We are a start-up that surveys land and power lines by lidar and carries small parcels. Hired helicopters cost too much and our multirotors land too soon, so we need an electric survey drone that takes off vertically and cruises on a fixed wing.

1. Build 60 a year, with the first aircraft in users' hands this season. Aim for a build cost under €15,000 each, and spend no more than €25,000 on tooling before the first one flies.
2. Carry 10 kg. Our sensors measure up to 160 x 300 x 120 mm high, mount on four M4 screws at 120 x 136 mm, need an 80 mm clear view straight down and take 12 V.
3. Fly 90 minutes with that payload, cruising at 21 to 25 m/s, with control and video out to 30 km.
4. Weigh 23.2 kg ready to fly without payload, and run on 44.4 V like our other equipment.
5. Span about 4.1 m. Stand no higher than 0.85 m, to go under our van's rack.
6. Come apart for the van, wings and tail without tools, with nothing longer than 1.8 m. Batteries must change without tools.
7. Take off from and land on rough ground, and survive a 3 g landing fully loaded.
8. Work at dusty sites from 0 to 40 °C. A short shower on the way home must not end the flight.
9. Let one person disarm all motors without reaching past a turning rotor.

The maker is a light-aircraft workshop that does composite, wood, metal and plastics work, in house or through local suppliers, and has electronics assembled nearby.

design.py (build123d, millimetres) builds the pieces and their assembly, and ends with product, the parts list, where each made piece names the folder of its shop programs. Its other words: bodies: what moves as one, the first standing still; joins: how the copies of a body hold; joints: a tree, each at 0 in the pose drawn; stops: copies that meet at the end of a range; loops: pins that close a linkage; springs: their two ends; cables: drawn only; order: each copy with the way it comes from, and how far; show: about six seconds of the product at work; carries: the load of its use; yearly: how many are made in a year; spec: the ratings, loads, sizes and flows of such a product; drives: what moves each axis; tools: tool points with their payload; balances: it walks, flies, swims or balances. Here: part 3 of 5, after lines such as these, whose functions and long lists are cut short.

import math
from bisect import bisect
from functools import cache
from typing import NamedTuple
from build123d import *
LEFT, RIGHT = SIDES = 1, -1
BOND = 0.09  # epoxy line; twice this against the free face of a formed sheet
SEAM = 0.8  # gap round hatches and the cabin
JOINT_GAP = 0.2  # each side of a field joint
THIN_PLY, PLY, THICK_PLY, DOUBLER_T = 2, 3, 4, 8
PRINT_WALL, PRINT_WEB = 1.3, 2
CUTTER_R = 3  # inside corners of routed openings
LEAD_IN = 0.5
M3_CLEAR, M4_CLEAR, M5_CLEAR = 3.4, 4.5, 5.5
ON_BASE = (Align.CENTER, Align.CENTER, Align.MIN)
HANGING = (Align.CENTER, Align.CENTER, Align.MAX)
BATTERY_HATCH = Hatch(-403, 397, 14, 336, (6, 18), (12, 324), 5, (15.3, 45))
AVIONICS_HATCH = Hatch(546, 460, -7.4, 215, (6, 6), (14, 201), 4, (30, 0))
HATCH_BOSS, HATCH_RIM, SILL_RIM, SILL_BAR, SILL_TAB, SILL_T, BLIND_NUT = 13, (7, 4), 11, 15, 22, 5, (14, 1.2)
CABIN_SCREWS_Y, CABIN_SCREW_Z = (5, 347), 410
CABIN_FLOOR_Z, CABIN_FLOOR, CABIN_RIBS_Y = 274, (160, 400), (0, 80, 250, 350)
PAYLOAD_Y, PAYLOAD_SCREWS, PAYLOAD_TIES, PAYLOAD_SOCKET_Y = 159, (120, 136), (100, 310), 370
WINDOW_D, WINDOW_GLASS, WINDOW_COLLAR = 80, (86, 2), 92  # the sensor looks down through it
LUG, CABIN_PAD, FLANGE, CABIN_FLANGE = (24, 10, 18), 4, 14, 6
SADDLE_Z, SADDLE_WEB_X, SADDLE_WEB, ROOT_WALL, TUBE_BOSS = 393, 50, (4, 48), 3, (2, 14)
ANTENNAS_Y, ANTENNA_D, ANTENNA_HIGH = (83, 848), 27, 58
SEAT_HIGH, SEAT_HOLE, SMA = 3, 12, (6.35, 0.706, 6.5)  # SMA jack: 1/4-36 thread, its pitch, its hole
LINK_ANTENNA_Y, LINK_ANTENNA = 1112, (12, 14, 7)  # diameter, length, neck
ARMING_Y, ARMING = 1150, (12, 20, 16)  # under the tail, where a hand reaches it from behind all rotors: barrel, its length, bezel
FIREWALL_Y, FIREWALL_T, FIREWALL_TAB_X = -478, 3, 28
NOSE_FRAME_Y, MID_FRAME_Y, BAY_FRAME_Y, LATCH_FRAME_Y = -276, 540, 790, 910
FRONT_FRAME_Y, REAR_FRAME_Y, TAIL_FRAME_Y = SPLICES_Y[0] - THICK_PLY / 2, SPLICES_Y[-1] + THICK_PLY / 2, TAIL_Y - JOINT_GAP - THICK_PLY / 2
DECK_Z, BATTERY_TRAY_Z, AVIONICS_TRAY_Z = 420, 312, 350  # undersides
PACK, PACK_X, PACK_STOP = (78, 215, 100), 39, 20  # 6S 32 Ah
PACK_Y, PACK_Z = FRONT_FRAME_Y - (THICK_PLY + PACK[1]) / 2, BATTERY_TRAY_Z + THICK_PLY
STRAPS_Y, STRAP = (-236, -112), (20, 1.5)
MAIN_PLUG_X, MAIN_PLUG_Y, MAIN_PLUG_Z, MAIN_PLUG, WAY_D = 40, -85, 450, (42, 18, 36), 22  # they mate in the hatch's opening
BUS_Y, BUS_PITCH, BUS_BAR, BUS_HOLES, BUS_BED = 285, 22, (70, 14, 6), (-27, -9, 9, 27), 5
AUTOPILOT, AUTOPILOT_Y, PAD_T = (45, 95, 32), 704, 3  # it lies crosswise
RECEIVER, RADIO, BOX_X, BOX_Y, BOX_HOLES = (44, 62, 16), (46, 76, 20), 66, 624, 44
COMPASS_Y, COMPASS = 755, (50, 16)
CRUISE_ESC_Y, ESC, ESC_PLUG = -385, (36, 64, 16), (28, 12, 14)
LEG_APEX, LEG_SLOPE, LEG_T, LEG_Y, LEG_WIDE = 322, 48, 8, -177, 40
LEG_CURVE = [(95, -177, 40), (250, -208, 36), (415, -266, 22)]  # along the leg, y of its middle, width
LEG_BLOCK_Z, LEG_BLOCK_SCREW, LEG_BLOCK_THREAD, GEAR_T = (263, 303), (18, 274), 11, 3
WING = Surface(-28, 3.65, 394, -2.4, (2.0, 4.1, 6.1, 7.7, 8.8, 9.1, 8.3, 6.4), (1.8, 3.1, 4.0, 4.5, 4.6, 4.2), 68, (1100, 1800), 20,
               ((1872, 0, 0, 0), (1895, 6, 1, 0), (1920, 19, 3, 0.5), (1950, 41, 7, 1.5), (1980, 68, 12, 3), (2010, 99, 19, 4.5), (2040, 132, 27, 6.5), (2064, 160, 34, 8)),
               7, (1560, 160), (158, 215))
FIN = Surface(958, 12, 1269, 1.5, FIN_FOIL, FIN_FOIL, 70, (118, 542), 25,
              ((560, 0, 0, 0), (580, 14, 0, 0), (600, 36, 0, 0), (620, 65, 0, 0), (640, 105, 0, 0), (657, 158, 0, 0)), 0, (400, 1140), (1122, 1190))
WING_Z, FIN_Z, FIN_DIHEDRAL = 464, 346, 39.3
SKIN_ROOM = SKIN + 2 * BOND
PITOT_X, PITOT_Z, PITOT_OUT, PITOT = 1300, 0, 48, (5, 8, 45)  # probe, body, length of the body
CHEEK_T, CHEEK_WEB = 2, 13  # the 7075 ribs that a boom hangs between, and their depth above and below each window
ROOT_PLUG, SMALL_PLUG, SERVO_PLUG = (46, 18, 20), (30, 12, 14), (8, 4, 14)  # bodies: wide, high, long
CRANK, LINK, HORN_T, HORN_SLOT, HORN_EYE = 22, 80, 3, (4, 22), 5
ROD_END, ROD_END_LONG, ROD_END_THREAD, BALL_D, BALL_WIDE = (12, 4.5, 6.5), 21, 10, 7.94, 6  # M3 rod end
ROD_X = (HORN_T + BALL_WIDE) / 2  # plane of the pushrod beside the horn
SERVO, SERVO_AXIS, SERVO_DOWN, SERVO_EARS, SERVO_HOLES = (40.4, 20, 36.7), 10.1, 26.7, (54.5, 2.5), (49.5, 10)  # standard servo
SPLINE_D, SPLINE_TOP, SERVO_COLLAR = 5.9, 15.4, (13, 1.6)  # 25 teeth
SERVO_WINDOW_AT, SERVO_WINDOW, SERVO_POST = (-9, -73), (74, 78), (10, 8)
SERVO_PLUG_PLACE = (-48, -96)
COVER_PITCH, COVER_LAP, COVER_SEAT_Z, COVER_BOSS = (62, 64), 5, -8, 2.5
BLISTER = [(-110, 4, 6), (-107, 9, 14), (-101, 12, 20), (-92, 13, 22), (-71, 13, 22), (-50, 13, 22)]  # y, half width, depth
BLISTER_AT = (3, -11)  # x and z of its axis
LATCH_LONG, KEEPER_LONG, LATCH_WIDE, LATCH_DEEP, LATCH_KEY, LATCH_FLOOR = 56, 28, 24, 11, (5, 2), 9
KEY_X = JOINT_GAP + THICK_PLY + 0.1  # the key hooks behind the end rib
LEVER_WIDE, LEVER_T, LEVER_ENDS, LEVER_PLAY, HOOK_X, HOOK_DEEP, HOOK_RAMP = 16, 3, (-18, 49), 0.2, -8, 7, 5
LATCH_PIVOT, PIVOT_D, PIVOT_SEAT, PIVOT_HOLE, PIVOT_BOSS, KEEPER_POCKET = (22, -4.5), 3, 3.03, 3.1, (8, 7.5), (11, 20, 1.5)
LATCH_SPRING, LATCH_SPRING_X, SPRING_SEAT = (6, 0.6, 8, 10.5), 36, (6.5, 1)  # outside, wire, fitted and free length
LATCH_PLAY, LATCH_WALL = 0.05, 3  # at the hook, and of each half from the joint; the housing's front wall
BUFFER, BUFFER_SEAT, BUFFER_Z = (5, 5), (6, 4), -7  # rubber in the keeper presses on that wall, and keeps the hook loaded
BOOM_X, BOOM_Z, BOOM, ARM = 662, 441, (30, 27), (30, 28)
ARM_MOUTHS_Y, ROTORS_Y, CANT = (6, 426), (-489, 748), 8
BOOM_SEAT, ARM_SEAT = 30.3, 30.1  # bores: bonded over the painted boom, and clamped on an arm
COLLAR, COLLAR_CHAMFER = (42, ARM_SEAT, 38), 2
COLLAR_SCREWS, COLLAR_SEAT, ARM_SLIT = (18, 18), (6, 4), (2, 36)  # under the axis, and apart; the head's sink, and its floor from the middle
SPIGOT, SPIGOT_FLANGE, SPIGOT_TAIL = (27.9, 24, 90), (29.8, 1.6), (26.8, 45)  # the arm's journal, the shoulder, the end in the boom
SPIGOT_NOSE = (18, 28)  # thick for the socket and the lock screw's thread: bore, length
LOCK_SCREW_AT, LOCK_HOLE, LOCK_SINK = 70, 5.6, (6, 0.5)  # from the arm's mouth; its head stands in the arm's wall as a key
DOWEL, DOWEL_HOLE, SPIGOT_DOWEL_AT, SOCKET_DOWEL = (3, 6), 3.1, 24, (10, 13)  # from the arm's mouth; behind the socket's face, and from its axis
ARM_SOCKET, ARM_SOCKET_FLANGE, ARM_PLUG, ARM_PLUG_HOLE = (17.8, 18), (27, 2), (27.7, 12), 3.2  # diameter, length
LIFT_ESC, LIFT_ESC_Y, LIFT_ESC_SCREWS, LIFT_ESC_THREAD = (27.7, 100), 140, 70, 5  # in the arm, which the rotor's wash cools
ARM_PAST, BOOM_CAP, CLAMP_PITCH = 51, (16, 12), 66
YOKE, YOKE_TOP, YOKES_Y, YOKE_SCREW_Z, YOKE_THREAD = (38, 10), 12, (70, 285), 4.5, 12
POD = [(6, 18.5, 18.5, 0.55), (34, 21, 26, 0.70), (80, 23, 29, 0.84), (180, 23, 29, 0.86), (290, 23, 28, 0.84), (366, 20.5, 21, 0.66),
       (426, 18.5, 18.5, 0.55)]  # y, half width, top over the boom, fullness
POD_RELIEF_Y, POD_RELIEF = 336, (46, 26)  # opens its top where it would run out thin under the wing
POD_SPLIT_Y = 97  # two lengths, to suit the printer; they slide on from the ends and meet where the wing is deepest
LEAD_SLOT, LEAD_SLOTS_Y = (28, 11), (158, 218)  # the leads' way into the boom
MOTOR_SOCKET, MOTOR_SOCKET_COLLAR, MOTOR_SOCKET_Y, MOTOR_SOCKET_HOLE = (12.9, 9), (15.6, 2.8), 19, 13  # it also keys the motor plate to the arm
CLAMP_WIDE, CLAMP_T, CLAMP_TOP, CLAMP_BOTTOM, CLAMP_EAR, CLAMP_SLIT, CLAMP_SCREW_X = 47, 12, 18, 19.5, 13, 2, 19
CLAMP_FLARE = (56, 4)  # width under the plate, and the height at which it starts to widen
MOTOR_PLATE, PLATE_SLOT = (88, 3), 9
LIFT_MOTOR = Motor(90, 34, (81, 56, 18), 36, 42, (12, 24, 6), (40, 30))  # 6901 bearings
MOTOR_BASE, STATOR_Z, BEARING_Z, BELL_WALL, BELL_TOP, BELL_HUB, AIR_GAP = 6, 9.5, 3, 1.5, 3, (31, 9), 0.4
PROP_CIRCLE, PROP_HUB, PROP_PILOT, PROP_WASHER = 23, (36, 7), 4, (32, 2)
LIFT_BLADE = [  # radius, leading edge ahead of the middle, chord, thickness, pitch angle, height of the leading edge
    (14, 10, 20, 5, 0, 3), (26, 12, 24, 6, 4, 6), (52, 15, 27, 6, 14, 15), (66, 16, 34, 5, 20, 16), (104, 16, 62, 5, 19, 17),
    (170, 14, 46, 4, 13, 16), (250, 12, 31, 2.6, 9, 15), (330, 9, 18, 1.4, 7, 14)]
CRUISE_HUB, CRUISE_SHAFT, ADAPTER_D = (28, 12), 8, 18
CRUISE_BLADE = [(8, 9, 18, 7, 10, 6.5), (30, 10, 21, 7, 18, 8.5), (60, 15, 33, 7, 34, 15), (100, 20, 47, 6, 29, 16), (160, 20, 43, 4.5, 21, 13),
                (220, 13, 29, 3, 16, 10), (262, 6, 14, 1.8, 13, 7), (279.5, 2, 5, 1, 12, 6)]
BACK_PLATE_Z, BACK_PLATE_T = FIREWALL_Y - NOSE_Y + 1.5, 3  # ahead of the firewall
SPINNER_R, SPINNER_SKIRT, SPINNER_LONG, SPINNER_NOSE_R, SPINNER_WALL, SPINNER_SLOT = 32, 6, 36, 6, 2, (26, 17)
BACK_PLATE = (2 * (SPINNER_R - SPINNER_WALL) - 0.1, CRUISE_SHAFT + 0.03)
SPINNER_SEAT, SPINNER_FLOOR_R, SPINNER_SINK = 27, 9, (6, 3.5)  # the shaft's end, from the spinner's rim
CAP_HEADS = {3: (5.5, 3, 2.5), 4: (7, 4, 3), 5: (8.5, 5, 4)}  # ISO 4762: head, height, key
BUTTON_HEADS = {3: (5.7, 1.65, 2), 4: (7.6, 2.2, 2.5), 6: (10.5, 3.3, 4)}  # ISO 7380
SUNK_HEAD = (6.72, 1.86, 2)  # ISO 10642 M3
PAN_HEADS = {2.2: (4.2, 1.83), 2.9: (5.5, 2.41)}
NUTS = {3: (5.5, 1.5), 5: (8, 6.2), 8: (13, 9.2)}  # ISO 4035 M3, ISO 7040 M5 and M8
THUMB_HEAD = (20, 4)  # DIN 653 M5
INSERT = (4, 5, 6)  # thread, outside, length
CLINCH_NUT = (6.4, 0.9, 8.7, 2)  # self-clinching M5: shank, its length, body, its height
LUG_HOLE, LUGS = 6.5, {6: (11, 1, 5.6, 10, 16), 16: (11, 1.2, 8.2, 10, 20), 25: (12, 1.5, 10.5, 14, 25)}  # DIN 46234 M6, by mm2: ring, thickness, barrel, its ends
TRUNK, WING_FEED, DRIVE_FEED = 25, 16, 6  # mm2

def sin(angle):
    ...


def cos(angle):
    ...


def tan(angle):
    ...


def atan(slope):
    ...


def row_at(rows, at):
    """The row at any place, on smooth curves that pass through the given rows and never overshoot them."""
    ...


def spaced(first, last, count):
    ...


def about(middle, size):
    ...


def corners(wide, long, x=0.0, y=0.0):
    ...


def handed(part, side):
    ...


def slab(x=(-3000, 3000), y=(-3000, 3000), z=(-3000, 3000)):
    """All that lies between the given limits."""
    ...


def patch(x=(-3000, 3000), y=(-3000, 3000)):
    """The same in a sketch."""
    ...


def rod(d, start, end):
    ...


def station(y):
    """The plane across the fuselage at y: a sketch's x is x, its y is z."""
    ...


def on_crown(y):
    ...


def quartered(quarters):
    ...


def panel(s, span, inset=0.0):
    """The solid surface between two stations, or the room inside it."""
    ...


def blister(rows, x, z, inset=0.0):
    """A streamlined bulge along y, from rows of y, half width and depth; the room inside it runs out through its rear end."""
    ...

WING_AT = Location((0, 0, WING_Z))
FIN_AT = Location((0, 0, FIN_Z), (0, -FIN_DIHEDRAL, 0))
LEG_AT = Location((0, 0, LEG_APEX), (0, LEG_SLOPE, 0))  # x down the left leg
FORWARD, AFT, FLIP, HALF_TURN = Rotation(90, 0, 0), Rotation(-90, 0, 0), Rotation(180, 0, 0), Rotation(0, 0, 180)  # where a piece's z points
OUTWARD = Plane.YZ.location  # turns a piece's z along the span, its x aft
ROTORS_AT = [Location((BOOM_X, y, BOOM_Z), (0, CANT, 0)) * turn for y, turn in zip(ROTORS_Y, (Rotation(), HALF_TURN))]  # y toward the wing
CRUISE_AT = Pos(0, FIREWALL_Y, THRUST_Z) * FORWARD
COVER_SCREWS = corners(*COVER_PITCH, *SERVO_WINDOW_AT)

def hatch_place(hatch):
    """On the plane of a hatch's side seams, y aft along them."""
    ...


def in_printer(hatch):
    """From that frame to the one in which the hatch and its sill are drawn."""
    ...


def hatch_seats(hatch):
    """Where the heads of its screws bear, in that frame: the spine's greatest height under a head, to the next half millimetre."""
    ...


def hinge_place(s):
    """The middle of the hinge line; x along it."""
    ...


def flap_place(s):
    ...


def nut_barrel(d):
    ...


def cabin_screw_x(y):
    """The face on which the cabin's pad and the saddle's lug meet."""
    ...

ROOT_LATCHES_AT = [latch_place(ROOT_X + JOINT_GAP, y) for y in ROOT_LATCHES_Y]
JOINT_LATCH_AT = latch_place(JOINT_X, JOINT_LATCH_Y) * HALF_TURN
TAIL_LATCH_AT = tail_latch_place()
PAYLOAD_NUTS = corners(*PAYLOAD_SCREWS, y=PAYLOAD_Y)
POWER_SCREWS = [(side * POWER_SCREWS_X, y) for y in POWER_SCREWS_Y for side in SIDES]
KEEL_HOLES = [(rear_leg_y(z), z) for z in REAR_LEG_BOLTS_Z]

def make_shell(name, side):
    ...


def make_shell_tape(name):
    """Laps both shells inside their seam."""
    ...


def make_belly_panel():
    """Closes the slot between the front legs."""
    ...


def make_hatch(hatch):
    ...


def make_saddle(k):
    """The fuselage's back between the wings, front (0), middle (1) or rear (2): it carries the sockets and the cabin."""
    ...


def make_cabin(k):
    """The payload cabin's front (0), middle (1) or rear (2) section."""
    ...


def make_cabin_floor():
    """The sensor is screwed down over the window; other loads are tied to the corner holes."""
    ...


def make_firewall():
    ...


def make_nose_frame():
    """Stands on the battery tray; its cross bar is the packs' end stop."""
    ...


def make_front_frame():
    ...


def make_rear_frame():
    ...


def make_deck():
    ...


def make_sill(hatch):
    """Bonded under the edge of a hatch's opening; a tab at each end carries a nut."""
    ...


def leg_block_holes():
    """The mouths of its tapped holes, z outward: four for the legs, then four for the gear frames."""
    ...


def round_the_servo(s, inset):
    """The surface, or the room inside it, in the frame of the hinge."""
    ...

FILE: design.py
def make_servo_cover(s, side):
    """Lies flush in the underside and carries the servo; a blister covers the arm."""
    window = [size - SEAM for size in SERVO_WINDOW]
    ear_x, middle = -SPLINE_TOP, -LINK + SERVO[0] / 2 - SERVO_AXIS
    with BuildPart() as solid:
        with Locations([(x, y, COVER_SEAT_Z) for x, y in COVER_SCREWS]):
            Cylinder(PAN_HEADS[2.2][0] / 2 + 2, 20, align=HANGING)
        for way in (-1, 1):
            post = sorted((middle + way * (SERVO[0] / 2 + 0.3), middle + way * (SERVO[0] / 2 + SERVO_POST[1])))
            add(slab((ear_x - SERVO_POST[0], ear_x), post, (-30, SERVO[1] / 2 - 1.5)))
    with BuildPart() as cover:
        with BuildSketch(), Locations(SERVO_WINDOW_AT):
            RectangleRounded(*window, COVER_LAP - SEAM / 2)
        extrude(amount=-30)
        add(round_the_servo(s, PRINT_WALL), mode=Mode.SUBTRACT)
        add(solid.part)
        add(round_the_servo(s, 0), mode=Mode.INTERSECT)
        add(blister(BLISTER, *BLISTER_AT) - round_the_servo(s, PRINT_WALL / 2) & slab(z=(-50, BLISTER_AT[1] + 2)))
        add(blister(BLISTER, *BLISTER_AT, PRINT_WALL), mode=Mode.SUBTRACT)
        with Locations([Pos(x, y, COVER_SEAT_Z - COVER_BOSS) * FLIP for x, y in COVER_SCREWS]):
            Cylinder(PAN_HEADS[2.2][0] / 2 + 0.5, 10, align=ON_BASE, mode=Mode.SUBTRACT)
            Hole(2.5 / 2, 5)
        with Locations([Pos(ear_x, y, z) * OUTWARD for y, z in corners(*SERVO_HOLES, middle)]):
            Hole(2.3 / 2, SERVO_POST[0])
    return handed(cover.part, side)


def make_servo_frame(s, side):
    """Bonded inside the skin, round the cover's window."""
    with BuildPart() as frame:
        with BuildSketch(Plane.XY.offset(COVER_SEAT_Z)), Locations(SERVO_WINDOW_AT):
            RectangleRounded(*[size + 2 * COVER_LAP for size in SERVO_WINDOW], 2 * COVER_LAP)
            RectangleRounded(*SERVO_WINDOW, COVER_LAP, mode=Mode.SUBTRACT)
        extrude(amount=-12)
        add(round_the_servo(s, SKIN_ROOM), mode=Mode.INTERSECT)
        with BuildSketch(Plane.XY.offset(COVER_SEAT_Z)):
            for x, y in COVER_SCREWS:
                with Locations((x + math.copysign(COVER_LAP * 0.7, x - SERVO_WINDOW_AT[0]), y)):
                    SlotCenterToCenter(COVER_LAP * 1.4, 7)
            with Locations(COVER_SCREWS):
                Circle(1.8 / 2, mode=Mode.SUBTRACT)
        extrude(amount=-COVER_SEAT_Z)
    return handed(frame.part, side)


# ---------------------------------------------------------------- latches
LEVER_SLOT = LEVER_WIDE + 2 * LEVER_PLAY
LEVER_TAIL = Vector(LEVER_ENDS[1] - LATCH_PIVOT[0], -LEVER_T - LATCH_PIVOT[1])
LATCH_LIFT = round(math.degrees(math.asin((LATCH_FLOOR + LATCH_PIVOT[1]) / LEVER_TAIL.length)) + atan(LEVER_TAIL.Y / LEVER_TAIL.X), 1)


def latch_block(long):
    """A housing's or keeper's body along +x, with the key under it."""
    with BuildPart() as block:
        add(slab((LATCH_PLAY, long), about(0, LATCH_WIDE), (-LATCH_DEEP, 0)))
        fillet(block.edges().filter_by(Axis.Z).group_by(Axis.X)[-1], CUTTER_R)
        add(slab((KEY_X, KEY_X + LATCH_KEY[0]), about(0, LATCH_WIDE), (-LATCH_DEEP - LATCH_KEY[1], -LATCH_DEEP)))
    return block.part


def make_latch_housing():
    with BuildPart() as housing:
        add(latch_block(LATCH_LONG))
        with BuildSketch(), Locations((LATCH_WALL, 0)):
            RectangleRounded(LEVER_ENDS[1] + SEAM - LATCH_WALL, LEVER_SLOT, CUTTER_R, align=(Align.MIN, Align.CENTER))
        extrude(amount=-LATCH_FLOOR, mode=Mode.SUBTRACT)
        add(slab((0, LATCH_WALL + CUTTER_R), about(0, LEVER_SLOT), (-LEVER_T - LEVER_PLAY, 0)), mode=Mode.SUBTRACT)
        with Locations((LATCH_SPRING_X, 0, -LATCH_FLOOR)):
            Hole(SPRING_SEAT[0] / 2, SPRING_SEAT[1])
        with Locations(Pos(LATCH_PIVOT[0], 0, LATCH_PIVOT[1]) * FORWARD):
            Cylinder(PIVOT_SEAT / 2, LATCH_WIDE, mode=Mode.SUBTRACT)
    return housing.part


def make_latch_keeper():
    catch = HOOK_X + LATCH_PLAY
    with BuildPart() as keeper:
        add(HALF_TURN * latch_block(KEEPER_LONG))
        with BuildSketch(), Locations((catch, 0)):
            RectangleRounded(*KEEPER_POCKET, align=(Align.MAX, Align.CENTER))
        extrude(amount=-LATCH_FLOOR, mode=Mode.SUBTRACT)
        add(slab((catch - 1, 0), about(0, LEVER_SLOT), (-LEVER_T, 0)), mode=Mode.SUBTRACT)
        with Locations(Pos(Z=BUFFER_Z) * OUTWARD):
            Hole(BUFFER_SEAT[0] / 2, BUFFER_SEAT[1])
    return keeper.part


def make_latch_lever():
    """Its hook rides over the keeper's ledge on a ramp; a press on the tail lifts it out."""
    nose, tail = LEVER_ENDS
    boss = about(LATCH_PIVOT[0], PIVOT_BOSS[0])
    with BuildPart() as lever:
        with BuildSketch(Plane.XZ):
            Polygon((nose, 0), (nose, HOOK_RAMP - HOOK_DEEP), (nose + HOOK_RAMP, -HOOK_DEEP), (HOOK_X, -HOOK_DEEP), (HOOK_X, -LEVER_T), (boss[0], -LEVER_T),
                    (boss[0], -PIVOT_BOSS[1]), (boss[1], -PIVOT_BOSS[1]), (boss[1], -LEVER_T), (tail, -LEVER_T), (tail, 0), align=None)
            with Locations(LATCH_PIVOT):
                Circle(PIVOT_HOLE / 2, mode=Mode.SUBTRACT)
        extrude(amount=LEVER_WIDE / 2, both=True)
        fillet(lever.edges().filter_by(Axis.Z).group_by(Axis.X)[-1], CUTTER_R)
        with Locations(Pos(LATCH_SPRING_X, 0, -LEVER_T) * FLIP):
            Hole(SPRING_SEAT[0] / 2, SPRING_SEAT[1])
    return lever.part


def make_latch_spring():
    outside, wire, fitted, _ = LATCH_SPRING
    with BuildPart() as spring:
        Cylinder(outside / 2, fitted, align=ON_BASE)
        Hole(outside / 2 - wire)
    return spring.part


# ---------------------------------------------------------------- booms
BOOM_DROP = BOOM_Z - WING_Z  # the boom's axis, in the wing's frame
SHOULDER = SPIGOT_FLANGE[1] + 2 * JOINT_GAP  # from an arm's mouth to the boom
BOOM_ENDS_Y = ARM_MOUTHS_Y[0] + SHOULDER, ARM_MOUTHS_Y[1] - SHOULDER
BOOM_DOWELS_Y = (ARM_MOUTHS_Y[0] + SPIGOT_DOWEL_AT, *YOKES_Y, ARM_MOUTHS_Y[1] - SPIGOT_DOWEL_AT)
ARM_REACH = [abs(mouth - rotor) for mouth, rotor in zip(ARM_MOUTHS_Y, ROTORS_Y)]
SOCKET_FACE = SPIGOT[2] + ARM_SOCKET_FLANGE[1]  # from an arm's mouth


def make_boom_tube():
    """Along y, where it lies in the wing. It is rolled by the rotors' cant; dowels on its neutral plane set that angle in yokes and spigots."""
    with BuildPart() as tube:
        with BuildSketch(station(BOOM_ENDS_Y[1])):
            Circle(BOOM[0] / 2)
            Circle(BOOM[1] / 2, mode=Mode.SUBTRACT)
        extrude(amount=BOOM_ENDS_Y[1] - BOOM_ENDS_Y[0])
        with BuildSketch(), Locations([(0, y) for y in LEAD_SLOTS_Y]):
            SlotOverall(*LEAD_SLOT, 90)
        extrude(amount=BOOM[0], mode=Mode.SUBTRACT)
        with Locations([Pos(Y=y) * OUTWARD for y in BOOM_DOWELS_Y]):
            Cylinder(DOWEL_HOLE / 2, BOOM[0], mode=Mode.SUBTRACT)
    return tube.part


def arm_holes(k):
    """Each: y, the way out through the wall, diameter. For motor socket and lock screw; for the screws of controller and plug."""
    plug = ARM_REACH[k] - SOCKET_FACE - 2 * JOINT_GAP - ARM_PLUG[1] / 2
    up, right = Vector(0, 0, 1), Vector(-SIDES[k], 0, 0)  # the plug's screw is on the right side, in the arm's neutral plane
    return [(MOTOR_SOCKET_Y, up, MOTOR_SOCKET_HOLE), (ARM_REACH[k] - LOCK_SCREW_AT, up, LOCK_HOLE),
            *[(y, -up, M3_CLEAR) for y in about(LIFT_ESC_Y, LIFT_ESC_SCREWS)], (plug, right, ARM_PLUG_HOLE)]


def make_arm_tube(k):
    """The front (0) or rear (1) arm, from the rotor's axis toward the wing along y; its mouth is slit on both sides, under the collar."""
    with BuildPart() as tube:
        with BuildSketch(station(ARM_REACH[k])):
            Circle(ARM[0] / 2)
            Circle(ARM[1] / 2, mode=Mode.SUBTRACT)
        extrude(amount=ARM_REACH[k] + ARM_PAST)
        add([rod(d, (0, y, 0), Vector(0, y, 0) + way * ARM[0]) for y, way, d in arm_holes(k)], mode=Mode.SUBTRACT)
        with BuildSketch(Plane.YZ), Locations((ARM_REACH[k], 0)):
            SlotOverall(2 * ARM_SLIT[1], ARM_SLIT[0])
        extrude(amount=ARM[0], both=True, mode=Mode.SUBTRACT)
    return tube.part


def make_collar():
    """Clamps an arm on its spigot: two screws draw it shut across a slit in its underside."""
    outside, bore, long = COLLAR
    with BuildPart() as collar:
        Cylinder(outside / 2, long)
        chamfer(collar.edges().filter_by(GeomType.CIRCLE), COLLAR_CHAMFER)
        Hole(bore / 2)
        chamfer(collar.edges().filter_by(GeomType.CIRCLE).group_by(SortBy.RADIUS)[0], LEAD_IN)
        Box(CLAMP_SLIT, outside, long, align=(Align.CENTER, Align.MAX, Align.CENTER), mode=Mode.SUBTRACT)
        with Locations(collar_seats()):
            Cylinder(COLLAR_SEAT[0] / 2, outside, align=ON_BASE, mode=Mode.SUBTRACT)
            Hole(M3_CLEAR / 2, COLLAR_SEAT[1])
            Hole(3 / 2, outside)  # M3
    return collar.part


def collar_seats():
    return [Pos(COLLAR_SEAT[1], -COLLAR_SCREWS[0], z) * OUTWARD for z in about(0, COLLAR_SCREWS[1])]

def make_spigot():
    """z = 0 at the arm's mouth, +z toward the rotor."""
    (outside, bore, long), (nose_bore, nose_long), (flange, _), (tail, tail_long) = SPIGOT, SPIGOT_NOSE, SPIGOT_FLANGE, SPIGOT_TAIL
    step, drill_point, end = long - nose_long, (bore - nose_bore) / 2 * tan(20), -SHOULDER - tail_long
    with BuildPart() as spigot:
        with BuildSketch(Plane.XZ):
            add([patch((0, outside / 2), (-JOINT_GAP, long)), patch((0, flange / 2), (JOINT_GAP - SHOULDER, -JOINT_GAP)), patch((0, tail / 2), (end, -JOINT_GAP))])
            Polygon((0, end), (bore / 2, end), (bore / 2, step), (nose_bore / 2, step + drill_point), (nose_bore / 2, long), (0, long), align=None, mode=Mode.SUBTRACT)
        revolve()
        ends = spigot.edges().filter_by(GeomType.CIRCLE).group_by(Axis.Z)
        chamfer([ends[k].sort_by(SortBy.RADIUS)[-1] for k in (0, -1)], LEAD_IN)
        with Locations(Pos(0, outside / 2, LOCK_SCREW_AT) * AFT):
            Hole(LOCK_SINK[0] / 2, LOCK_SINK[1])
            Hole(3 / 2, outside / 2)  # M3
        with Locations(Pos(0, -outside / 2, SOCKET_FACE - SOCKET_DOWEL[0]) * FORWARD):
            Hole(DOWEL_HOLE / 2, outside / 2)
        with Locations(Pos(Z=-SPIGOT_DOWEL_AT) * OUTWARD):
            Cylinder(DOWEL_HOLE / 2, outside, mode=Mode.SUBTRACT)
    return spigot.part


def make_yoke():
    """Drawn in (x, z) round the boom."""
    top = YOKE_TOP - BOOM_DROP
    with BuildPart() as yoke:
        with BuildSketch():
            Circle(YOKE[0] / 2)
            Rectangle(YOKE[0], top, align=(Align.CENTER, Align.MIN))
            Circle(BOOM_SEAT / 2, mode=Mode.SUBTRACT)
        extrude(amount=YOKE[1] / 2, both=True)
        chamfer(yoke.edges().filter_by(GeomType.CIRCLE).group_by(SortBy.RADIUS)[0], LEAD_IN)
        with Locations(*[Plane((x, YOKE_SCREW_Z - BOOM_DROP, 0), z_dir=(x, 0, 0)) for x in about(0, YOKE[0])]):
            Hole(4 / 2, YOKE_THREAD)  # M4
        with Locations(Rotation(0, 0, -CANT) * OUTWARD):
            Cylinder(DOWEL_HOLE / 2, 2 * YOKE[0], mode=Mode.SUBTRACT)
    return yoke.part


def pod_body(inset=0.0):
    sections = []
    for y in spaced(POD[0][0] + 3 * inset, POD[-1][0] - 3 * inset, 22):
        _, half, top, full = row_at(POD, y)
        half, top = half - inset, top - inset
        sections.append(station(y) * quartered([[(0, z), (f * half, z), (half, f * z), (half, 0)] for z, f in ((top, full), (-half, 0.55))]))
    with BuildPart() as body:
        loft(sections)
    return body.part


def make_pod(k, side):
    """The front (0) or rear (1) fairing of the boom under the wing."""
    span = (POD[0][0] - 1, POD_SPLIT_Y) if k == 0 else (POD_SPLIT_Y + BOND, POD[-1][0] + 1)
    with BuildPart() as pod:
        add(pod_body())
        add(pod_body(PRINT_WALL), mode=Mode.SUBTRACT)
        add(slab(y=span), mode=Mode.INTERSECT)
        add(rod(BOOM_SEAT, (0, span[0], 0), (0, span[1], 0)), mode=Mode.SUBTRACT)
        add(Pos(-BOOM_X, 0, -BOOM_DROP) * panel(WING, about(BOOM_X, 2 * YOKE[0]), -BOND), mode=Mode.SUBTRACT)
        with BuildSketch(), Locations((0, POD_RELIEF_Y)):
            SlotOverall(*POD_RELIEF, 90)
        extrude(amount=BOOM[0], mode=Mode.SUBTRACT)
    return handed(pod.part, side)


def make_boom_cap():
    dome, plug = BOOM_CAP
    with BuildPart() as cap:
        with BuildSketch(Plane.XZ):
            with BuildLine():
                outside, inside, rise = ARM[0] / 2, ARM[1] / 2 - BOND, dome - ARM[0] / 2
                outer = CenterArc((0, rise), outside, 0, 90)
                inner = CenterArc((0, rise), inside - PRINT_WALL, 0, 90)
                Polyline(outer @ 0, (outside, 0), (inside, 0), (inside, LEAD_IN - plug), (inside - LEAD_IN, -plug), (inside - PRINT_WALL, -plug), inner @ 0)
                Line(inner @ 1, outer @ 1)
            make_face()
        revolve()
    return cap.part


def clamp_outline():
    """A ring that flares up to the motor plate, with an ear for the pinch screw."""
    top, start = CLAMP_FLARE[0] / 2, CLAMP_FLARE[1]
    lean = atan(CLAMP_TOP / top) - math.degrees(math.acos(CLAMP_BOTTOM / math.hypot(top, CLAMP_TOP)))  # where the flare leaves the ring
    with BuildSketch() as outline:
        with BuildLine():
            ring = ThreePointArc((-CLAMP_BOTTOM * cos(lean), CLAMP_BOTTOM * sin(lean)), (0, -CLAMP_BOTTOM), (math.sqrt(CLAMP_BOTTOM ** 2 - CLAMP_EAR ** 2), -CLAMP_EAR))
            Polyline(ring @ 1, (CLAMP_WIDE / 2, -CLAMP_EAR), (CLAMP_WIDE / 2, start), (top, CLAMP_TOP), (-top, CLAMP_TOP), ring @ 0)
        make_face()
        fillet([vertices().sort_by_distance(corner)[0] for corner in (ring @ 1, (CLAMP_WIDE / 2, start))], CUTTER_R)
    return outline.face()


def make_motor_clamp():
    """A slit collar with a flat top, drawn in (x, z)."""
    with BuildPart() as clamp:
        with BuildSketch():
            add(clamp_outline())
            Circle(ARM_SEAT / 2, mode=Mode.SUBTRACT)
        extrude(amount=CLAMP_T / 2, both=True)
        chamfer(clamp.edges().filter_by(GeomType.CIRCLE).filter_by(lambda edge: edge.is_closed), LEAD_IN)
        add(slab((0, CLAMP_WIDE), about(0, CLAMP_SLIT)), mode=Mode.SUBTRACT)
        add([rod(3, (x, -CLAMP_SLIT / 2, 0), (x, CLAMP_TOP, 0)) for x in about(0, 2 * CLAMP_SCREW_X)], mode=Mode.SUBTRACT)  # M3
        add(rod(M3_CLEAR, (CLAMP_SCREW_X, -CLAMP_EAR, 0), (CLAMP_SCREW_X, 0, 0)), mode=Mode.SUBTRACT)
    return clamp.part


def make_motor_plate():
    d, thick = MOTOR_PLATE
    with BuildPart() as plate:
        with BuildSketch():
            Circle(d / 2)
            Circle(WAY_D / 2 - 2, mode=Mode.SUBTRACT)
            with GridLocations(*LIFT_MOTOR.holes, 2, 2):
                Circle(M4_CLEAR / 2, mode=Mode.SUBTRACT)
            with Locations((0, MOTOR_SOCKET_Y)):
                Circle(MOTOR_SOCKET_HOLE / 2, mode=Mode.SUBTRACT)
            with GridLocations(d * 0.75, 0, 2, 1):
                SlotOverall(d * 0.3, PLATE_SLOT, 90, mode=Mode.SUBTRACT)  # cooling air
        extrude(amount=thick)
        with Locations((0, 0, thick)), GridLocations(2 * CLAMP_SCREW_X, CLAMP_PITCH, 2, 2):
            CounterSinkHole(M3_CLEAR / 2, SUNK_HEAD[0] / 2, counter_sink_angle=90)
    return plate.part


def make_prop_washer():
    with BuildPart() as washer:
        with BuildSketch():
            Circle(PROP_WASHER[0] / 2)
            Circle(PROP_PILOT, mode=Mode.SUBTRACT)
            with PolarLocations(PROP_CIRCLE / 2, 4, 45):
                Circle(M3_CLEAR / 2, mode=Mode.SUBTRACT)
        extrude(amount=PROP_WASHER[1])
    return washer.part


# ---------------------------------------------------------------- spinner: z forward from its rim
def spinner_profile(wall=0.0):
    """From the skirt to the nose, in (r, z): a straight taper and a round nose; inside, it ends on a flat floor."""
    skirt = Vector(SPINNER_R - wall, SPINNER_SKIRT)
    if wall:
        return [Vector(skirt.X, 0), skirt, Vector(SPINNER_FLOOR_R, SPINNER_SEAT), Vector(0, SPINNER_SEAT)]
    centre = Vector(0, SPINNER_LONG - SPINNER_NOSE_R)
    reach = skirt - centre
    lean = math.degrees(math.acos(SPINNER_NOSE_R / reach.length)) + atan(reach.Y / reach.X)
    return [Vector(skirt.X, 0), skirt, centre + Vector(cos(lean), sin(lean)) * SPINNER_NOSE_R, Vector(0, SPINNER_LONG)]


def make_spinner():
    outer, inner = spinner_profile(), spinner_profile(SPINNER_WALL)
    with BuildPart() as spinner:
        with BuildSketch(Plane.XZ):
            with BuildLine():
                Polyline(outer[-1], *inner[::-1], *outer[:-1])
                RadiusArc(outer[-2], outer[-1], -SPINNER_NOSE_R)
            make_face()
        revolve()
        with Locations((0, 0, SPINNER_LONG)):
            CounterBoreHole(M3_CLEAR / 2, SPINNER_SINK[0] / 2, SPINNER_SINK[1])
        Box(2 * SPINNER_R + 2, *SPINNER_SLOT, align=ON_BASE, mode=Mode.SUBTRACT)
    return spinner.part


def make_back_plate():
    with BuildPart() as plate:
        Cylinder(BACK_PLATE[0] / 2, BACK_PLATE_T, align=ON_BASE)
        Hole(BACK_PLATE[1] / 2)
        chamfer(plate.edges().filter_by(GeomType.CIRCLE).group_by(Axis.Z)[-1], LEAD_IN)
    return plate.part


# ---------------------------------------------------------------- bought units
def make_motor_base(m):
    """With the tower that carries bearings and stator."""
    _, outside, wide = m.bearing
    tower = m.high - BELL_HUB[1] - 1
    with BuildPart() as base:
        Cone(m.d / 2 - 3, m.d / 2 - 0.5, MOTOR_BASE, align=ON_BASE)
        Cylinder(outside / 2 + 3, tower, align=ON_BASE)
        if m.stator[1] > outside + 6:
            with BuildSketch(Plane.XY.offset(MOTOR_BASE)):
                Circle(m.stator[1] / 2)
                Circle(m.stator[1] / 2 - 2, mode=Mode.SUBTRACT)
                with PolarLocations((outside + m.stator[1]) / 4, 6):
                    Rectangle((m.stator[1] - outside) / 2 - 2, 2)
            extrude(amount=tower - MOTOR_BASE)
        Hole(outside / 2 - 2)
        for z in ((0, BEARING_Z + wide), (tower - wide, tower)):
            add(rod(outside, (0, 0, z[0]), (0, 0, z[1])), mode=Mode.SUBTRACT)
        with GridLocations(*m.holes, 2, 2):
            Cylinder(4 / 2, MOTOR_BASE + 1, align=ON_BASE, mode=Mode.SUBTRACT)  # M4
        with Locations((0, MOTOR_SOCKET_Y)):
            Cylinder(MOTOR_SOCKET_HOLE / 2, MOTOR_BASE, align=ON_BASE, mode=Mode.SUBTRACT)
    return base.part


@cache
def make_stator(m):
    outside, inside, stack = m.stator
    tooth = math.pi * outside / m.slots
    with BuildPart() as stator:
        with BuildSketch(Plane.XY.offset(STATOR_Z)):
            Circle(inside / 2 + 3)
            with PolarLocations((outside + inside) / 4, m.slots):
                Rectangle((outside - inside) / 2 - 1, tooth * 0.35)
            with PolarLocations(outside / 2 - 0.7, m.slots):
                Rectangle(1.2, tooth * 0.75)
            Circle(inside / 2, mode=Mode.SUBTRACT)
        extrude(amount=stack)
    return stator.part


def make_windings(m):
    outside, inside, stack = m.stator
    with BuildPart() as windings:
        with BuildSketch(Plane.XZ), Locations(((outside + inside) / 4 + 1, STATOR_Z + stack / 2)):
            RectangleRounded((outside - inside) / 2 - 5.5, stack + 5, 2)
        revolve()
        add(make_stator(m), mode=Mode.SUBTRACT)
    return windings.part


def make_magnets(m):
    """In their keeper ring."""
    outside, inside = m.d / 2 - BELL_WALL, m.stator[0] / 2 + AIR_GAP
    with BuildPart() as magnets:
        with BuildSketch(Plane.XY.offset(STATOR_Z)):
            Circle(outside)
            Circle(outside - 0.6, mode=Mode.SUBTRACT)
            with PolarLocations((outside + inside) / 2 - 0.15, m.poles):
                Rectangle(outside - inside - 0.3, 2 * math.pi * inside / m.poles * 0.8)
        extrude(amount=m.stator[2])
    return magnets.part


def make_bell(m):
    """With its shaft: the lift motor's top takes the propeller, the cruise motor's an adapter with an M8 thread."""
    shaft, hub_z = m.bearing[0], m.high - BELL_HUB[1]
    with BuildPart() as bell:
        with Locations((0, 0, MOTOR_BASE + 1)):
            Cylinder(m.d / 2, m.high - MOTOR_BASE - 1, align=ON_BASE)
            chamfer(bell.edges().group_by(Axis.Z)[-1], BELL_TOP - 1)
            Cylinder(m.d / 2 - BELL_WALL, m.high - MOTOR_BASE - 1 - BELL_TOP, align=ON_BASE, mode=Mode.SUBTRACT)
        with BuildSketch(Plane.XY.offset(m.high)), PolarLocations(m.d * 0.34, 6):
            SlotOverall(m.d * 0.22, m.d * 0.14, 90)
        extrude(amount=-BELL_TOP, mode=Mode.SUBTRACT)
        steps = [(shaft + 3.5, 1, BEARING_Z), (shaft, BEARING_Z, hub_z - 1), (shaft + 3.5, hub_z - 1, hub_z)]
        if m is LIFT_MOTOR:
            steps += [(BELL_HUB[0], hub_z, m.high), (PROP_PILOT, m.high, m.high + PROP_HUB[1] - 2)]
        else:
            steps += [(ADAPTER_D, hub_z, BACK_PLATE_Z), (CRUISE_SHAFT, BACK_PLATE_Z, BACK_PLATE_Z + SPINNER_SEAT)]
        add([rod(d, (0, 0, low), (0, 0, high)) for d, low, high in steps])
        with Locations(bell_threads(m)):
            Hole(3 / 2, BELL_HUB[1] - 0.5)  # M3
    return bell.part


def bell_threads(m):
    if m is LIFT_MOTOR:
        return [(PROP_CIRCLE / 2 * cos(a), PROP_CIRCLE / 2 * sin(a), m.high) for a in range(45, 360, 90)]
    return [(0, 0, BACK_PLATE_Z + SPINNER_SEAT)]


def make_bearing(m):
    bore, outside, wide = m.bearing
    with BuildPart() as bearing:
        with BuildSketch(Plane.XZ):
            add(patch((bore / 2, outside / 2), (0, wide)))
            add([patch((bore / 2 + 1.9, outside / 2 - 1.5), about(z, 0.8)) for z in (0, wide)], mode=Mode.SUBTRACT)  # shields
        revolve()
    return bearing.part


def blade(rows):
    """Along +x, for a propeller that turns anticlockwise about z and pulls toward +z."""
    with BuildPart() as one:
        for r in spaced(rows[0][0], rows[-1][0], 24):
            _, ahead, chord, thick, pitch, high = row_at(rows, r)
            with BuildSketch(Plane.YZ.offset(r)):
                with BuildLine() as section:
                    for bulge in (1.3, -0.7):
                        shape = [(0, 0), (0, thick * bulge * 0.7), (-0.6 * chord, thick * bulge * 0.7), (-chord, 0)]
                        Bezier(*[Vector(u, v).rotate(Axis.Z, pitch) + Vector(ahead, high) for u, v in shape])
                make_face(section.edges())
        loft()
    return one.part


def make_lift_prop(hand):
    """hand: 1 turns anticlockwise from above, -1 clockwise."""
    one = blade(LIFT_BLADE)
    with BuildPart() as prop:
        Cylinder(PROP_HUB[0] / 2, PROP_HUB[1], align=ON_BASE)
        add([one, HALF_TURN * one])
        Hole(PROP_PILOT / 2 + 0.025)
        with PolarLocations(PROP_CIRCLE / 2, 4, 45):
            Hole(3.2 / 2)
    return handed(prop.part, hand)


def make_cruise_prop():
    one = blade(CRUISE_BLADE)
    with BuildPart() as prop:
        Cylinder(CRUISE_HUB[0] / 2, CRUISE_HUB[1], align=ON_BASE)
        add([one, HALF_TURN * one])
        Hole(CRUISE_SHAFT / 2 + 0.025)
    return prop.part


def make_servo_case():
    """z = 0 under its ears; the output's axis is z."""
    middle, top = SERVO_AXIS - SERVO[0] / 2, SERVO[2] - SERVO_DOWN
    with BuildPart() as case:
        with Locations((middle, 0, -SERVO_DOWN)):
            Box(*SERVO, align=ON_BASE)
        fillet(case.edges().filter_by(Axis.Z), 1)
        with BuildSketch(), Locations((middle, 0)):
            RectangleRounded(SERVO_EARS[0], SERVO[1], 1.6)
            with GridLocations(*SERVO_HOLES, 2, 2):
                Circle(M3_CLEAR / 2, mode=Mode.SUBTRACT)  # the bore of the eyelet in each 4.4 hole
        extrude(amount=SERVO_EARS[1])
        with Locations((0, 0, top + SERVO_COLLAR[1])):
            Cylinder(SERVO_COLLAR[0] / 2, SERVO_COLLAR[1], align=HANGING)
            Hole(SPLINE_D / 2 + 0.05, 6)
    return case.part


def make_servo_output():
    """The spline with its aluminium arm and the arm's screw; the arm points along +y."""
    seat = SERVO[2] - SERVO_DOWN + SERVO_COLLAR[1]
    with BuildPart() as output:
        add(rod(SPLINE_D, (0, 0, seat - 6), (0, 0, SPLINE_TOP)))
        add(rod(SPLINE_D + 4, (0, 0, seat + 0.5), (0, 0, SPLINE_TOP)))
        with BuildSketch(Plane.XY.offset(SPLINE_TOP)):
            SlotCenterPoint((0, CRANK / 2), (0, CRANK), SPLINE_D + 2)
            with Locations((0, CRANK)):
                Circle(3 / 2, mode=Mode.SUBTRACT)  # M3
        extrude(amount=HORN_T / 2, both=True)
        with Locations((0, 0, SPLINE_TOP + HORN_T / 2)):
            Cylinder(BUTTON_HEADS[3][0] / 2, BUTTON_HEADS[3][1], align=ON_BASE)
    return output.part


def make_rod_end():
    """The ball's bore runs along z, the shank along +x."""
    eye, wide, neck = ROD_END
    with BuildPart() as body:
        Cylinder(eye / 2, wide)
        add(rod(neck, (eye / 2 - 1, 0, 0), (ROD_END_LONG, 0, 0)) & slab(z=about(0, NUTS[3][0])))
        add(rod(3, (ROD_END_LONG - ROD_END_THREAD, 0, 0), (ROD_END_LONG, 0, 0)), mode=Mode.SUBTRACT)  # M3
        Sphere(BALL_D / 2 + 0.03, mode=Mode.SUBTRACT)
    return body.part


def make_rod_end_ball():
    with BuildPart() as ball:
        Sphere(BALL_D / 2)
        Box(BALL_D, BALL_D, BALL_WIDE, mode=Mode.INTERSECT)
        Hole(3 / 2)
    return ball.part


def make_case(size, tapped=False, fins=0):
    """The case of an electronic unit, z = 0 its base."""
    with BuildPart() as case:
        with BuildSketch():
            RectangleRounded(*size[:2], 3)
        extrude(amount=size[2])
        chamfer(case.edges().group_by(Axis.Z)[-1], 1)
        if fins:
            with Locations((0, 0, size[2])), GridLocations(size[0] / (fins + 1), 0, fins, 1):
                Box(2, size[1], 3, align=HANGING, mode=Mode.SUBTRACT)
        if tapped:
            with GridLocations(0, BOX_HOLES, 1, 2):
                Cylinder(3 / 2, 6, align=ON_BASE, mode=Mode.SUBTRACT)  # M3
    return case.part


def make_autopilot():
    """The sensor cube on its carrier, with the row of output pins."""
    wide, long, high = AUTOPILOT
    with BuildPart() as autopilot:
        add(make_case((wide, long, high / 2)))
        add(make_case((wide - 6, wide - 6, high)))
        with Locations((0, long / 2 - 8, high / 2)), GridLocations(2.54, 0, 14, 1):
            Box(0.7, 6, 4, align=ON_BASE)
    return autopilot.part


def make_pack():
    with BuildPart() as pack:
        Box(*PACK, align=ON_BASE)
        fillet(pack.edges().filter_by(Axis.Y), 4)
    return pack.part


def make_strap():
    """Round both packs and the tray; z = 0 on the tray."""
    wide, high = 2 * PACK_X + PACK[0], PACK[2] + THICK_PLY
    with BuildPart() as strap:
        with BuildSketch(Plane.XZ), Locations((0, high / 2 - THICK_PLY)):
            RectangleRounded(wide + 2 * STRAP[1], high + 2 * STRAP[1], STRAP[1])
            Rectangle(wide, high, mode=Mode.SUBTRACT)
        extrude(amount=STRAP[0] / 2, both=True)
    return strap.part


def make_connector(size, pins, male):
    """Its mating face is z = 0, its body lies below; a key sits off the middle."""
    wide, high, long = size
    with BuildPart() as connector:
        Box(wide, high, long, align=HANGING)
        with GridLocations(wide / (pins + 0.5), 0, pins, 1):
            Cylinder(high / 6, long * 0.4, align=ON_BASE if male else HANGING, mode=Mode.ADD if male else Mode.SUBTRACT)
        with Locations((0, high / 3)):
            Box(wide / 4, high / 8, long * 0.3, align=ON_BASE if male else HANGING, mode=Mode.ADD if male else Mode.SUBTRACT)
    return connector.part


def make_round_connector(d, long, field, male):
    """The same, round: three contacts and the key stand in a field of that diameter."""
    way, mode = (ON_BASE, Mode.ADD) if male else (HANGING, Mode.SUBTRACT)
    with BuildPart() as connector:
        Cylinder(d / 2, long, align=HANGING)
        with PolarLocations(field / 4, 3, 90):
            Cylinder(field / 8, field * 0.4, align=way, mode=mode)
        with Locations((0, -field / 3)):
            Box(field / 8, field / 8, field * 0.45, align=way, mode=mode)
    return connector.part


def make_arm_socket():
    """Its flange stops on the spigot's nose, and a dowel clocks it."""
    with BuildPart() as socket:
        add(make_round_connector(*ARM_SOCKET, ARM_SOCKET[0], False))
        add(make_ring(ARM_SOCKET[0], *ARM_SOCKET_FLANGE, down=True))
        with Locations(Pos(0, -SOCKET_DOWEL[1], -SOCKET_DOWEL[0]) * FORWARD):
            Hole(DOWEL_HOLE / 2, DOWEL[1])
    return socket.part


def make_arm_plug():
    """One screw sets its depth and angle in the arm; it has an insert on each side, to suit a front or a rear arm."""
    with BuildPart() as plug:
        add(make_round_connector(*ARM_PLUG, ARM_SOCKET[0], True))
        with PolarLocations(ARM_PLUG[0] / 2, 2), Locations(Pos(Z=-ARM_PLUG[1] / 2) * OUTWARD):
            Hole(3 / 2, LIFT_ESC_THREAD)  # M3
    return plug.part


def make_motor_socket():
    """Its face is flush with the plate that the motor stands on, and its collar lies behind that plate."""
    with BuildPart() as socket:
        add(make_round_connector(*MOTOR_SOCKET, MOTOR_SOCKET[0], False))
        add(Pos(Z=-MOTOR_PLATE[1]) * make_ring(MOTOR_SOCKET[0], *MOTOR_SOCKET_COLLAR, down=True))
    return socket.part


def make_lift_esc():
    """Along y. Its case lies against the arm's wall, in heat paste."""
    d, long = LIFT_ESC
    with BuildPart() as case:
        Cylinder(d / 2, long, rotation=(90, 0, 0))
        chamfer(case.edges().filter_by(GeomType.CIRCLE), 1)
        with Locations([Pos(0, y, -d / 2) * FLIP for y in about(0, LIFT_ESC_SCREWS)]):
            Hole(3 / 2, LIFT_ESC_THREAD)  # M3
    return case.part


def make_block(size):
    """Foam."""
    with BuildPart() as block:
        Box(*size, align=ON_BASE)
    return block.part


def make_antenna():
    with BuildPart() as antenna:
        Cylinder(ANTENNA_D / 2, ANTENNA_HIGH, align=ON_BASE)
        fillet(antenna.edges().group_by(Axis.Z)[-1], 3)
        Cylinder(SMA[0] / 2, 7, align=ON_BASE, mode=Mode.SUBTRACT)
    return antenna.part


def make_sma_jack():
    """z = 0 on its flange."""
    with BuildPart() as jack:
        with BuildSketch():
            RegularPolygon(8 / 2, 6, major_radius=False)
        extrude(amount=-3)
        Cylinder(SMA[0] / 2, SEAT_HIGH + PRINT_WEB + 7, align=ON_BASE)
    return jack.part


def make_link_antenna():
    d, long, neck = LINK_ANTENNA
    with BuildPart() as antenna:
        Cylinder(d / 2, long, align=HANGING)
        fillet(antenna.edges().group_by(Axis.Z)[0], d / 3)
        Cylinder(neck / 2, neck + 3, align=ON_BASE)
    return antenna.part


def make_compass():
    with BuildPart() as compass:
        Cylinder(COMPASS[0] / 2, COMPASS[1], align=ON_BASE)
        fillet(compass.edges().group_by(Axis.Z)[-1], 5)
    return compass.part


def make_arming_switch():
    """z = 0 behind its bezel; the button points down."""
    barrel, long, bezel = ARMING
    with BuildPart() as switch:
        Cylinder(bezel / 2, 1.5, align=HANGING)
        Cylinder(barrel / 2 - 1.5, 3, align=HANGING)
        Cylinder(barrel / 2, long, align=ON_BASE)
    return switch.part


def make_pitot():
    """z forward from the leading edge."""
    probe, body, long = PITOT
    with BuildPart() as pitot:
        add(rod(probe, (0, 0, -ROOT_WALL - 4), (0, 0, PITOT_OUT)))
        fillet(pitot.edges().group_by(Axis.Z)[-1], 1.5)
        add(rod(body, (0, 0, -long), (0, 0, -ROOT_WALL - 4)))
        add(rod(probe + 3, (0, 0, 1), (0, 0, 9)))
        Hole(1.5 / 2)
    return pitot.part


def make_wing_screw(long):
    """DIN 316 M5."""
    with BuildPart() as screw:
        Cone(11 / 2, 9 / 2, 6.5, align=ON_BASE)
        with BuildSketch(Plane.XZ):
            for side in SIDES:
                SlotCenterPoint((side * 5.5, 6.5), (side * 9.5, 9.5), 7)
        extrude(amount=2.8 / 2, both=True)
        Cylinder(5 / 2, long, align=HANGING)
    return screw.part


def make_thumb_screw(long):
    """DIN 653 M5."""
    with BuildPart() as screw:
        Cylinder(THUMB_HEAD[0] / 2, THUMB_HEAD[1], align=ON_BASE)
        chamfer(screw.edges().filter_by(GeomType.CIRCLE), LEAD_IN)
        with PolarLocations(THUMB_HEAD[0] / 2, 30):
            Box(0.7, 0.7, 8, rotation=(0, 0, 45), mode=Mode.SUBTRACT)
        Cylinder(5 / 2, long, align=HANGING)
    return screw.part


def make_blind_nut(d, wall):
    """z = 0 on its flange."""
    with BuildPart() as nut:
        Cylinder(BLIND_NUT[0] / 2, BLIND_NUT[1], align=HANGING)
        Cylinder(nut_barrel(d) / 2, wall - 0.2, align=ON_BASE)
        Hole(d / 2)
    return nut.part


def make_ring_lug(section):
    """Its barrel points along +y."""
    outside, thick, d, first, last = LUGS[section]
    with BuildPart() as lug:
        Cylinder(outside / 2, thick, align=ON_BASE)
        add(slab(about(0, d * 0.8), (0, first + 1), (0, thick)))
        add(rod(d, (0, first, d / 2), (0, last, d / 2)))
        Cylinder(LUG_HOLE / 2, thick, align=ON_BASE, mode=Mode.SUBTRACT)
    return lug.part


# ---------------------------------------------------------------- standard parts
def keyed(head, d, long, key, top):
    with BuildPart() as screw:
        add(head)
        Cylinder(d / 2, long, align=HANGING)
        with BuildSketch(Plane.XY.offset(top)):
            RegularPolygon(key / 2, 6, major_radius=False)
        extrude(amount=-key / 2, mode=Mode.SUBTRACT)
    return screw.part


def make_cap_screw(d, long):
    across, high, key = CAP_HEADS[d]
    return keyed(Solid.make_cylinder(across / 2, high), d, long, key, high)


def make_button_screw(d, long):
    across, high, key = BUTTON_HEADS[d]
    with BuildPart() as head:
        Cylinder(across / 2, high, align=ON_BASE)
        fillet(head.edges().group_by(Axis.Z)[-1], high * 0.8)
    return keyed(head.part, d, long, key, high)


def make_sunk_screw(long):
    across, high, key = SUNK_HEAD
    return keyed(Solid.make_cone(3 / 2, across / 2, high, Plane.XY.offset(-high)), 3, long, key, 0)


def make_tapping_screw(d, long):
    across, high = PAN_HEADS[d]
    with BuildPart() as screw:
        Cylinder(across / 2, high, align=ON_BASE)
        fillet(screw.edges().group_by(Axis.Z)[-1], high / 2)
        Cylinder(d / 2, long, align=HANGING)
        chamfer(screw.edges().group_by(Axis.Z)[0], d * 0.35)
        with Locations((0, 0, high)), PolarLocations(0, 2, 0, 180):
            Box(across / 2, d / 5, high / 2, align=HANGING, mode=Mode.SUBTRACT)
    return screw.part


def make_hexagon(d, across, high):
    """A nut or a standoff."""
    with BuildPart() as nut:
        with BuildSketch():
            RegularPolygon(across / 2, 6, major_radius=False)
            Circle(d / 2, mode=Mode.SUBTRACT)
        extrude(amount=high)
    return nut.part


def make_clinch_nut():
    """z = 0 on the sheet."""
    shank, shank_long, body, high = CLINCH_NUT
    with BuildPart() as nut:
        Cylinder(body / 2, high, align=ON_BASE)
        Cylinder(shank / 2, shank_long, align=HANGING)
        Hole(5 / 2)
    return nut.part


def make_ring(bore, outside, high, down=False):
    """A washer, an insert or, without a bore, a pin or a threaded rod."""
    with BuildPart() as ring:
        Cylinder(outside / 2, high, align=HANGING if down else ON_BASE)
        if bore:
            Hole(bore / 2)
    return ring.part


# ---------------------------------------------------------------- assembly
def sided(place, side, across=0):
    """A place of the left side, or its mirror image, for a piece that is symmetric across that axis of its own or is drawn for that hand."""
    if side == LEFT:
        return place
    plane = Plane(place)
    origin, *axes = (Vector(-v.X, v.Y, v.Z) for v in (plane.origin, plane.x_dir, plane.y_dir, plane.z_dir))
    axes[across] *= -1
    return Plane(origin, axes[0], axes[2]).location


def twins(frames, *inside, across=0):
    """Places on both sides, frame by frame: first all in the left one, then all in the right one."""
    return [sided(frame * at, side, across) for frame in frames for side in SIDES for at in inside or [Location()]]


def copies(part, places):
    return [place * part for place in places]


def across_at(y):
    return station(y).location


def under(places, z):
    """Screws that go in from below."""
    return [Pos(x, y, z) * FLIP for x, y in places]


def at_both_ends(x):
    return Pos(-x), Pos(x)


MATE = Rotation(0, 180, 0)  # turns a plug to face its socket
SPARS_AT = WING_AT * Pos(Z=WING.axis_z)
BOOM_AT = Pos(BOOM_X, 0, BOOM_Z)
ROLLED_AT = BOOM_AT * Rotation(0, CANT, 0)
FRAMES = {WING: WING_AT, FIN: FIN_AT}
HINGES_AT = [frame * hinge_place(s) for s, frame in FRAMES.items()]
AILERON_AT, RUDDERVATOR_AT = [frame * flap_place(s) for s, frame in FRAMES.items()]
SERVO_AT = Plane((-SPLINE_TOP, -LINK, 0), (0, -1, 0), (1, 0, 0)).location
LINK_ENDS = [Pos(ROD_X, -LINK, -CRANK) * OUTWARD, Pos(ROD_X, 0, -CRANK) * OUTWARD * HALF_TURN]
LATCHES_AT = [WING_AT * ROOT_LATCHES_AT[0], WING_AT * ROOT_LATCHES_AT[1], WING_AT * JOINT_LATCH_AT, TAIL_LATCH_AT]
MOTOR_AT = Pos(Z=CLAMP_TOP + MOTOR_PLATE[1])
PROP_AT = MOTOR_AT * Pos(Z=LIFT_MOTOR.high)
CRUISE_PROP_Z = BACK_PLATE_Z + BACK_PLATE_T
AVIONICS_Z, DECK_TOP = AVIONICS_TRAY_Z + PLY, DECK_Z + PLY
BUS_Z = DECK_Z + BUS_BED + BUS_BAR[2]
BUS_LUGS = {section: [Pos(x, y, BUS_Z) * turn for y, turn in zip(about(BUS_Y, BUS_PITCH), (HALF_TURN, Rotation())) for x in holes]
            for section, holes in ((TRUNK, BUS_HOLES[2:3]), (WING_FEED, BUS_HOLES[::3]), (DRIVE_FEED, BUS_HOLES[1:2]))}
BUS_SEATS = [at * Pos(Z=LUGS[section][1]) for section, places in BUS_LUGS.items() for at in places]
MAIN_PLUG_AT = Pos(MAIN_PLUG_X, MAIN_PLUG_Y, MAIN_PLUG_Z) * FORWARD
ESC_PLUG_AT = Pos(0, CRUISE_ESC_Y + ESC[1] / 2 + ESC_PLUG[2], PACK_Z + ESC[2] / 2) * FORWARD * MATE
AUTOPILOT_AT = Location((0, AUTOPILOT_Y, AVIONICS_Z), 90)
SERVO_PLUG_AT = Pos(*SERVO_PLUG_PLACE, COVER_SEAT_Z + BOND + SERVO_PLUG[1] / 2) * OUTWARD
MOUTHS_AT = [at * across_at(reach) for at, reach in zip(ROTORS_AT, ARM_REACH)]  # z toward the rotor
COLLARS_AT = [at * Pos(Z=COLLAR[2] / 2) for at in MOUTHS_AT]
ARM_SOCKETS_AT = [at * Pos(Z=SOCKET_FACE) for at in MOUTHS_AT]
MOTOR_SOCKETS_AT = [*twins(ROTORS_AT, MOTOR_AT * Pos(Y=MOTOR_SOCKET_Y)), CRUISE_AT * Pos(Y=MOTOR_SOCKET_Y)]
ARM_SCREWS = [arm * Pos(Y=y) * Plane(way * ARM[0] / 2, z_dir=way).location for k in (0, 1) for arm in twins(ROTORS_AT[k:k + 1]) for y, way, _ in arm_holes(k)[2:]]
BOOM_DOWELS = [Pos(Y=y) * turn * Pos((YOKE[0] if y in YOKES_Y else BOOM[0]) / 2 - 0.2) * OUTWARD * FLIP for y in BOOM_DOWELS_Y for turn in (Rotation(), HALF_TURN)]
ANTENNAS_AT = [on_crown(y) * Pos(Z=SEAT_HIGH) for y in ANTENNAS_Y]
CABIN_LUGS = [Pos(cabin_screw_x(y), y, CABIN_SCREW_Z) * OUTWARD for y in CABIN_SCREWS_Y]
BLOCK_HOLES = [across_at(LEG_Y) * mouth for mouth in leg_block_holes()]
KEEL_NUTS, KEEL_BOLTS = ([Pos(side * (LEG_T / 2 + GEAR_T), y, z) * OUTWARD * turn for y, z in KEEL_HOLES] for side, turn in zip(SIDES, (Rotation(), FLIP)))
YOKE_SCREWS = [Pos(x, y, YOKE_SCREW_Z) * OUTWARD * turn for x, turn in zip(about(BOOM_X, YOKE[0] + 2 * CHEEK_T), (FLIP, Rotation())) for y in YOKES_Y]
PITOT_AT = WING_AT * Pos(PITOT_X, WING.le(PITOT_X), PITOT_Z)
FOOT_AT = Pos(*tuple((LEG_AT * Pos(*LEG_CURVE[-1][:2])).position)[:2])


def bearing_places(m):
    return Pos(Z=BEARING_Z), Pos(Z=m.high - BELL_HUB[1] - 1 - m.bearing[2])


if __name__ == "__main__":
    assembly = Compound(children=[
        Pos(Z=DECK_Z) * make_deck(),  # Deck-1
        Location() * make_shell("nose", LEFT),  # Left nose shell-1
        Location() * make_shell("nose", RIGHT),  # Right nose shell-1
        Location() * make_shell("aft", LEFT),  # Left aft shell-1
        Location() * make_shell("aft", RIGHT),  # Right aft shell-1
        Location() * make_shell_tape("Cowl tape"),  # Cowl tape-1
        Location() * make_shell_tape("Nose crown tape"),  # Nose crown tape-1
        Location() * make_shell_tape("Nose keel tape"),  # Nose keel tape-1
        Location() * make_shell_tape("Gear keel tape"),  # Gear keel tape-1
        Location() * make_shell_tape("Aft crown tape"),  # Aft crown tape-1
        Location() * make_shell_tape("Aft keel tape"),  # Aft keel tape-1
        Location() * make_shell_tape("Leg keel tape"),  # Leg keel tape-1
        Location() * make_saddle(0),  # Front saddle-1
        Location() * make_saddle(1),  # Middle saddle-1
        Location() * make_saddle(2),  # Rear saddle-1
        Location() * make_belly_panel(),  # Belly panel-1
        hatch_place(BATTERY_HATCH) * in_printer(BATTERY_HATCH).inverse() * make_hatch(BATTERY_HATCH),  # Battery hatch-1
        hatch_place(AVIONICS_HATCH) * in_printer(AVIONICS_HATCH).inverse() * make_hatch(AVIONICS_HATCH),  # Avionics hatch-1

        hatch_place(BATTERY_HATCH) * in_printer(BATTERY_HATCH).inverse() * make_sill(BATTERY_HATCH),  # Battery sill-1
        hatch_place(AVIONICS_HATCH) * in_printer(AVIONICS_HATCH).inverse() * make_sill(AVIONICS_HATCH),  # Avionics sill-1
        *copies(make_blind_nut(5, SILL_T), [hatch_place(BATTERY_HATCH) * Pos(0, y, -SILL_T) for y in BATTERY_HATCH.screws]),  # Blind nut M5
        *copies(make_blind_nut(4, SILL_T), [hatch_place(AVIONICS_HATCH) * Pos(0, y, -SILL_T) for y in AVIONICS_HATCH.screws]),  # Blind nut M4
        hatch_place(BATTERY_HATCH) * Pos(hatch_seats(BATTERY_HATCH)[0]) * Rotation(0, 0, 90) * make_wing_screw(50),  # Wing screw-1
        hatch_place(BATTERY_HATCH) * Pos(hatch_seats(BATTERY_HATCH)[1]) * make_thumb_screw(40),  # Thumb screw-1
        *copies(make_button_screw(4, 22), [hatch_place(AVIONICS_HATCH) * Pos(seat) for seat in hatch_seats(AVIONICS_HATCH)]),  # Hatch screw
        Location() * make_cabin(0),  # Cabin front-1
        Location() * make_cabin(1),  # Cabin middle-1
        Location() * make_cabin(2),  # Cabin rear-1
        Pos(Z=CABIN_FLOOR_Z) * make_cabin_floor(),  # Cabin floor-1
        Pos(0, PAYLOAD_Y, CABIN_FLOOR_Z - WINDOW_GLASS[1] - 0.2) * make_ring(0, *WINDOW_GLASS),  # Window glass-1
        *copies(make_blind_nut(4, PLY), [*[Pos(x, y, CABIN_FLOOR_Z) for x, y in PAYLOAD_NUTS], *under(POWER_SCREWS, DECK_TOP)]),  # Plywood nut
        *copies(make_ring(*INSERT, down=True), twins(CABIN_LUGS)),  # Cabin insert
        *copies(make_button_screw(4, 10), twins(CABIN_LUGS, Pos(Z=CABIN_PAD - 1))),  # Cabin screw
        across_at(FIREWALL_Y + FIREWALL_T / 2) * make_firewall(),  # Firewall-1
        across_at(NOSE_FRAME_Y) * make_nose_frame(),  # Nose frame-1
        across_at(FRONT_FRAME_Y) * make_front_frame(),  # Front frame-1
        across_at(REAR_FRAME_Y) * make_rear_frame(),  # Rear frame-1
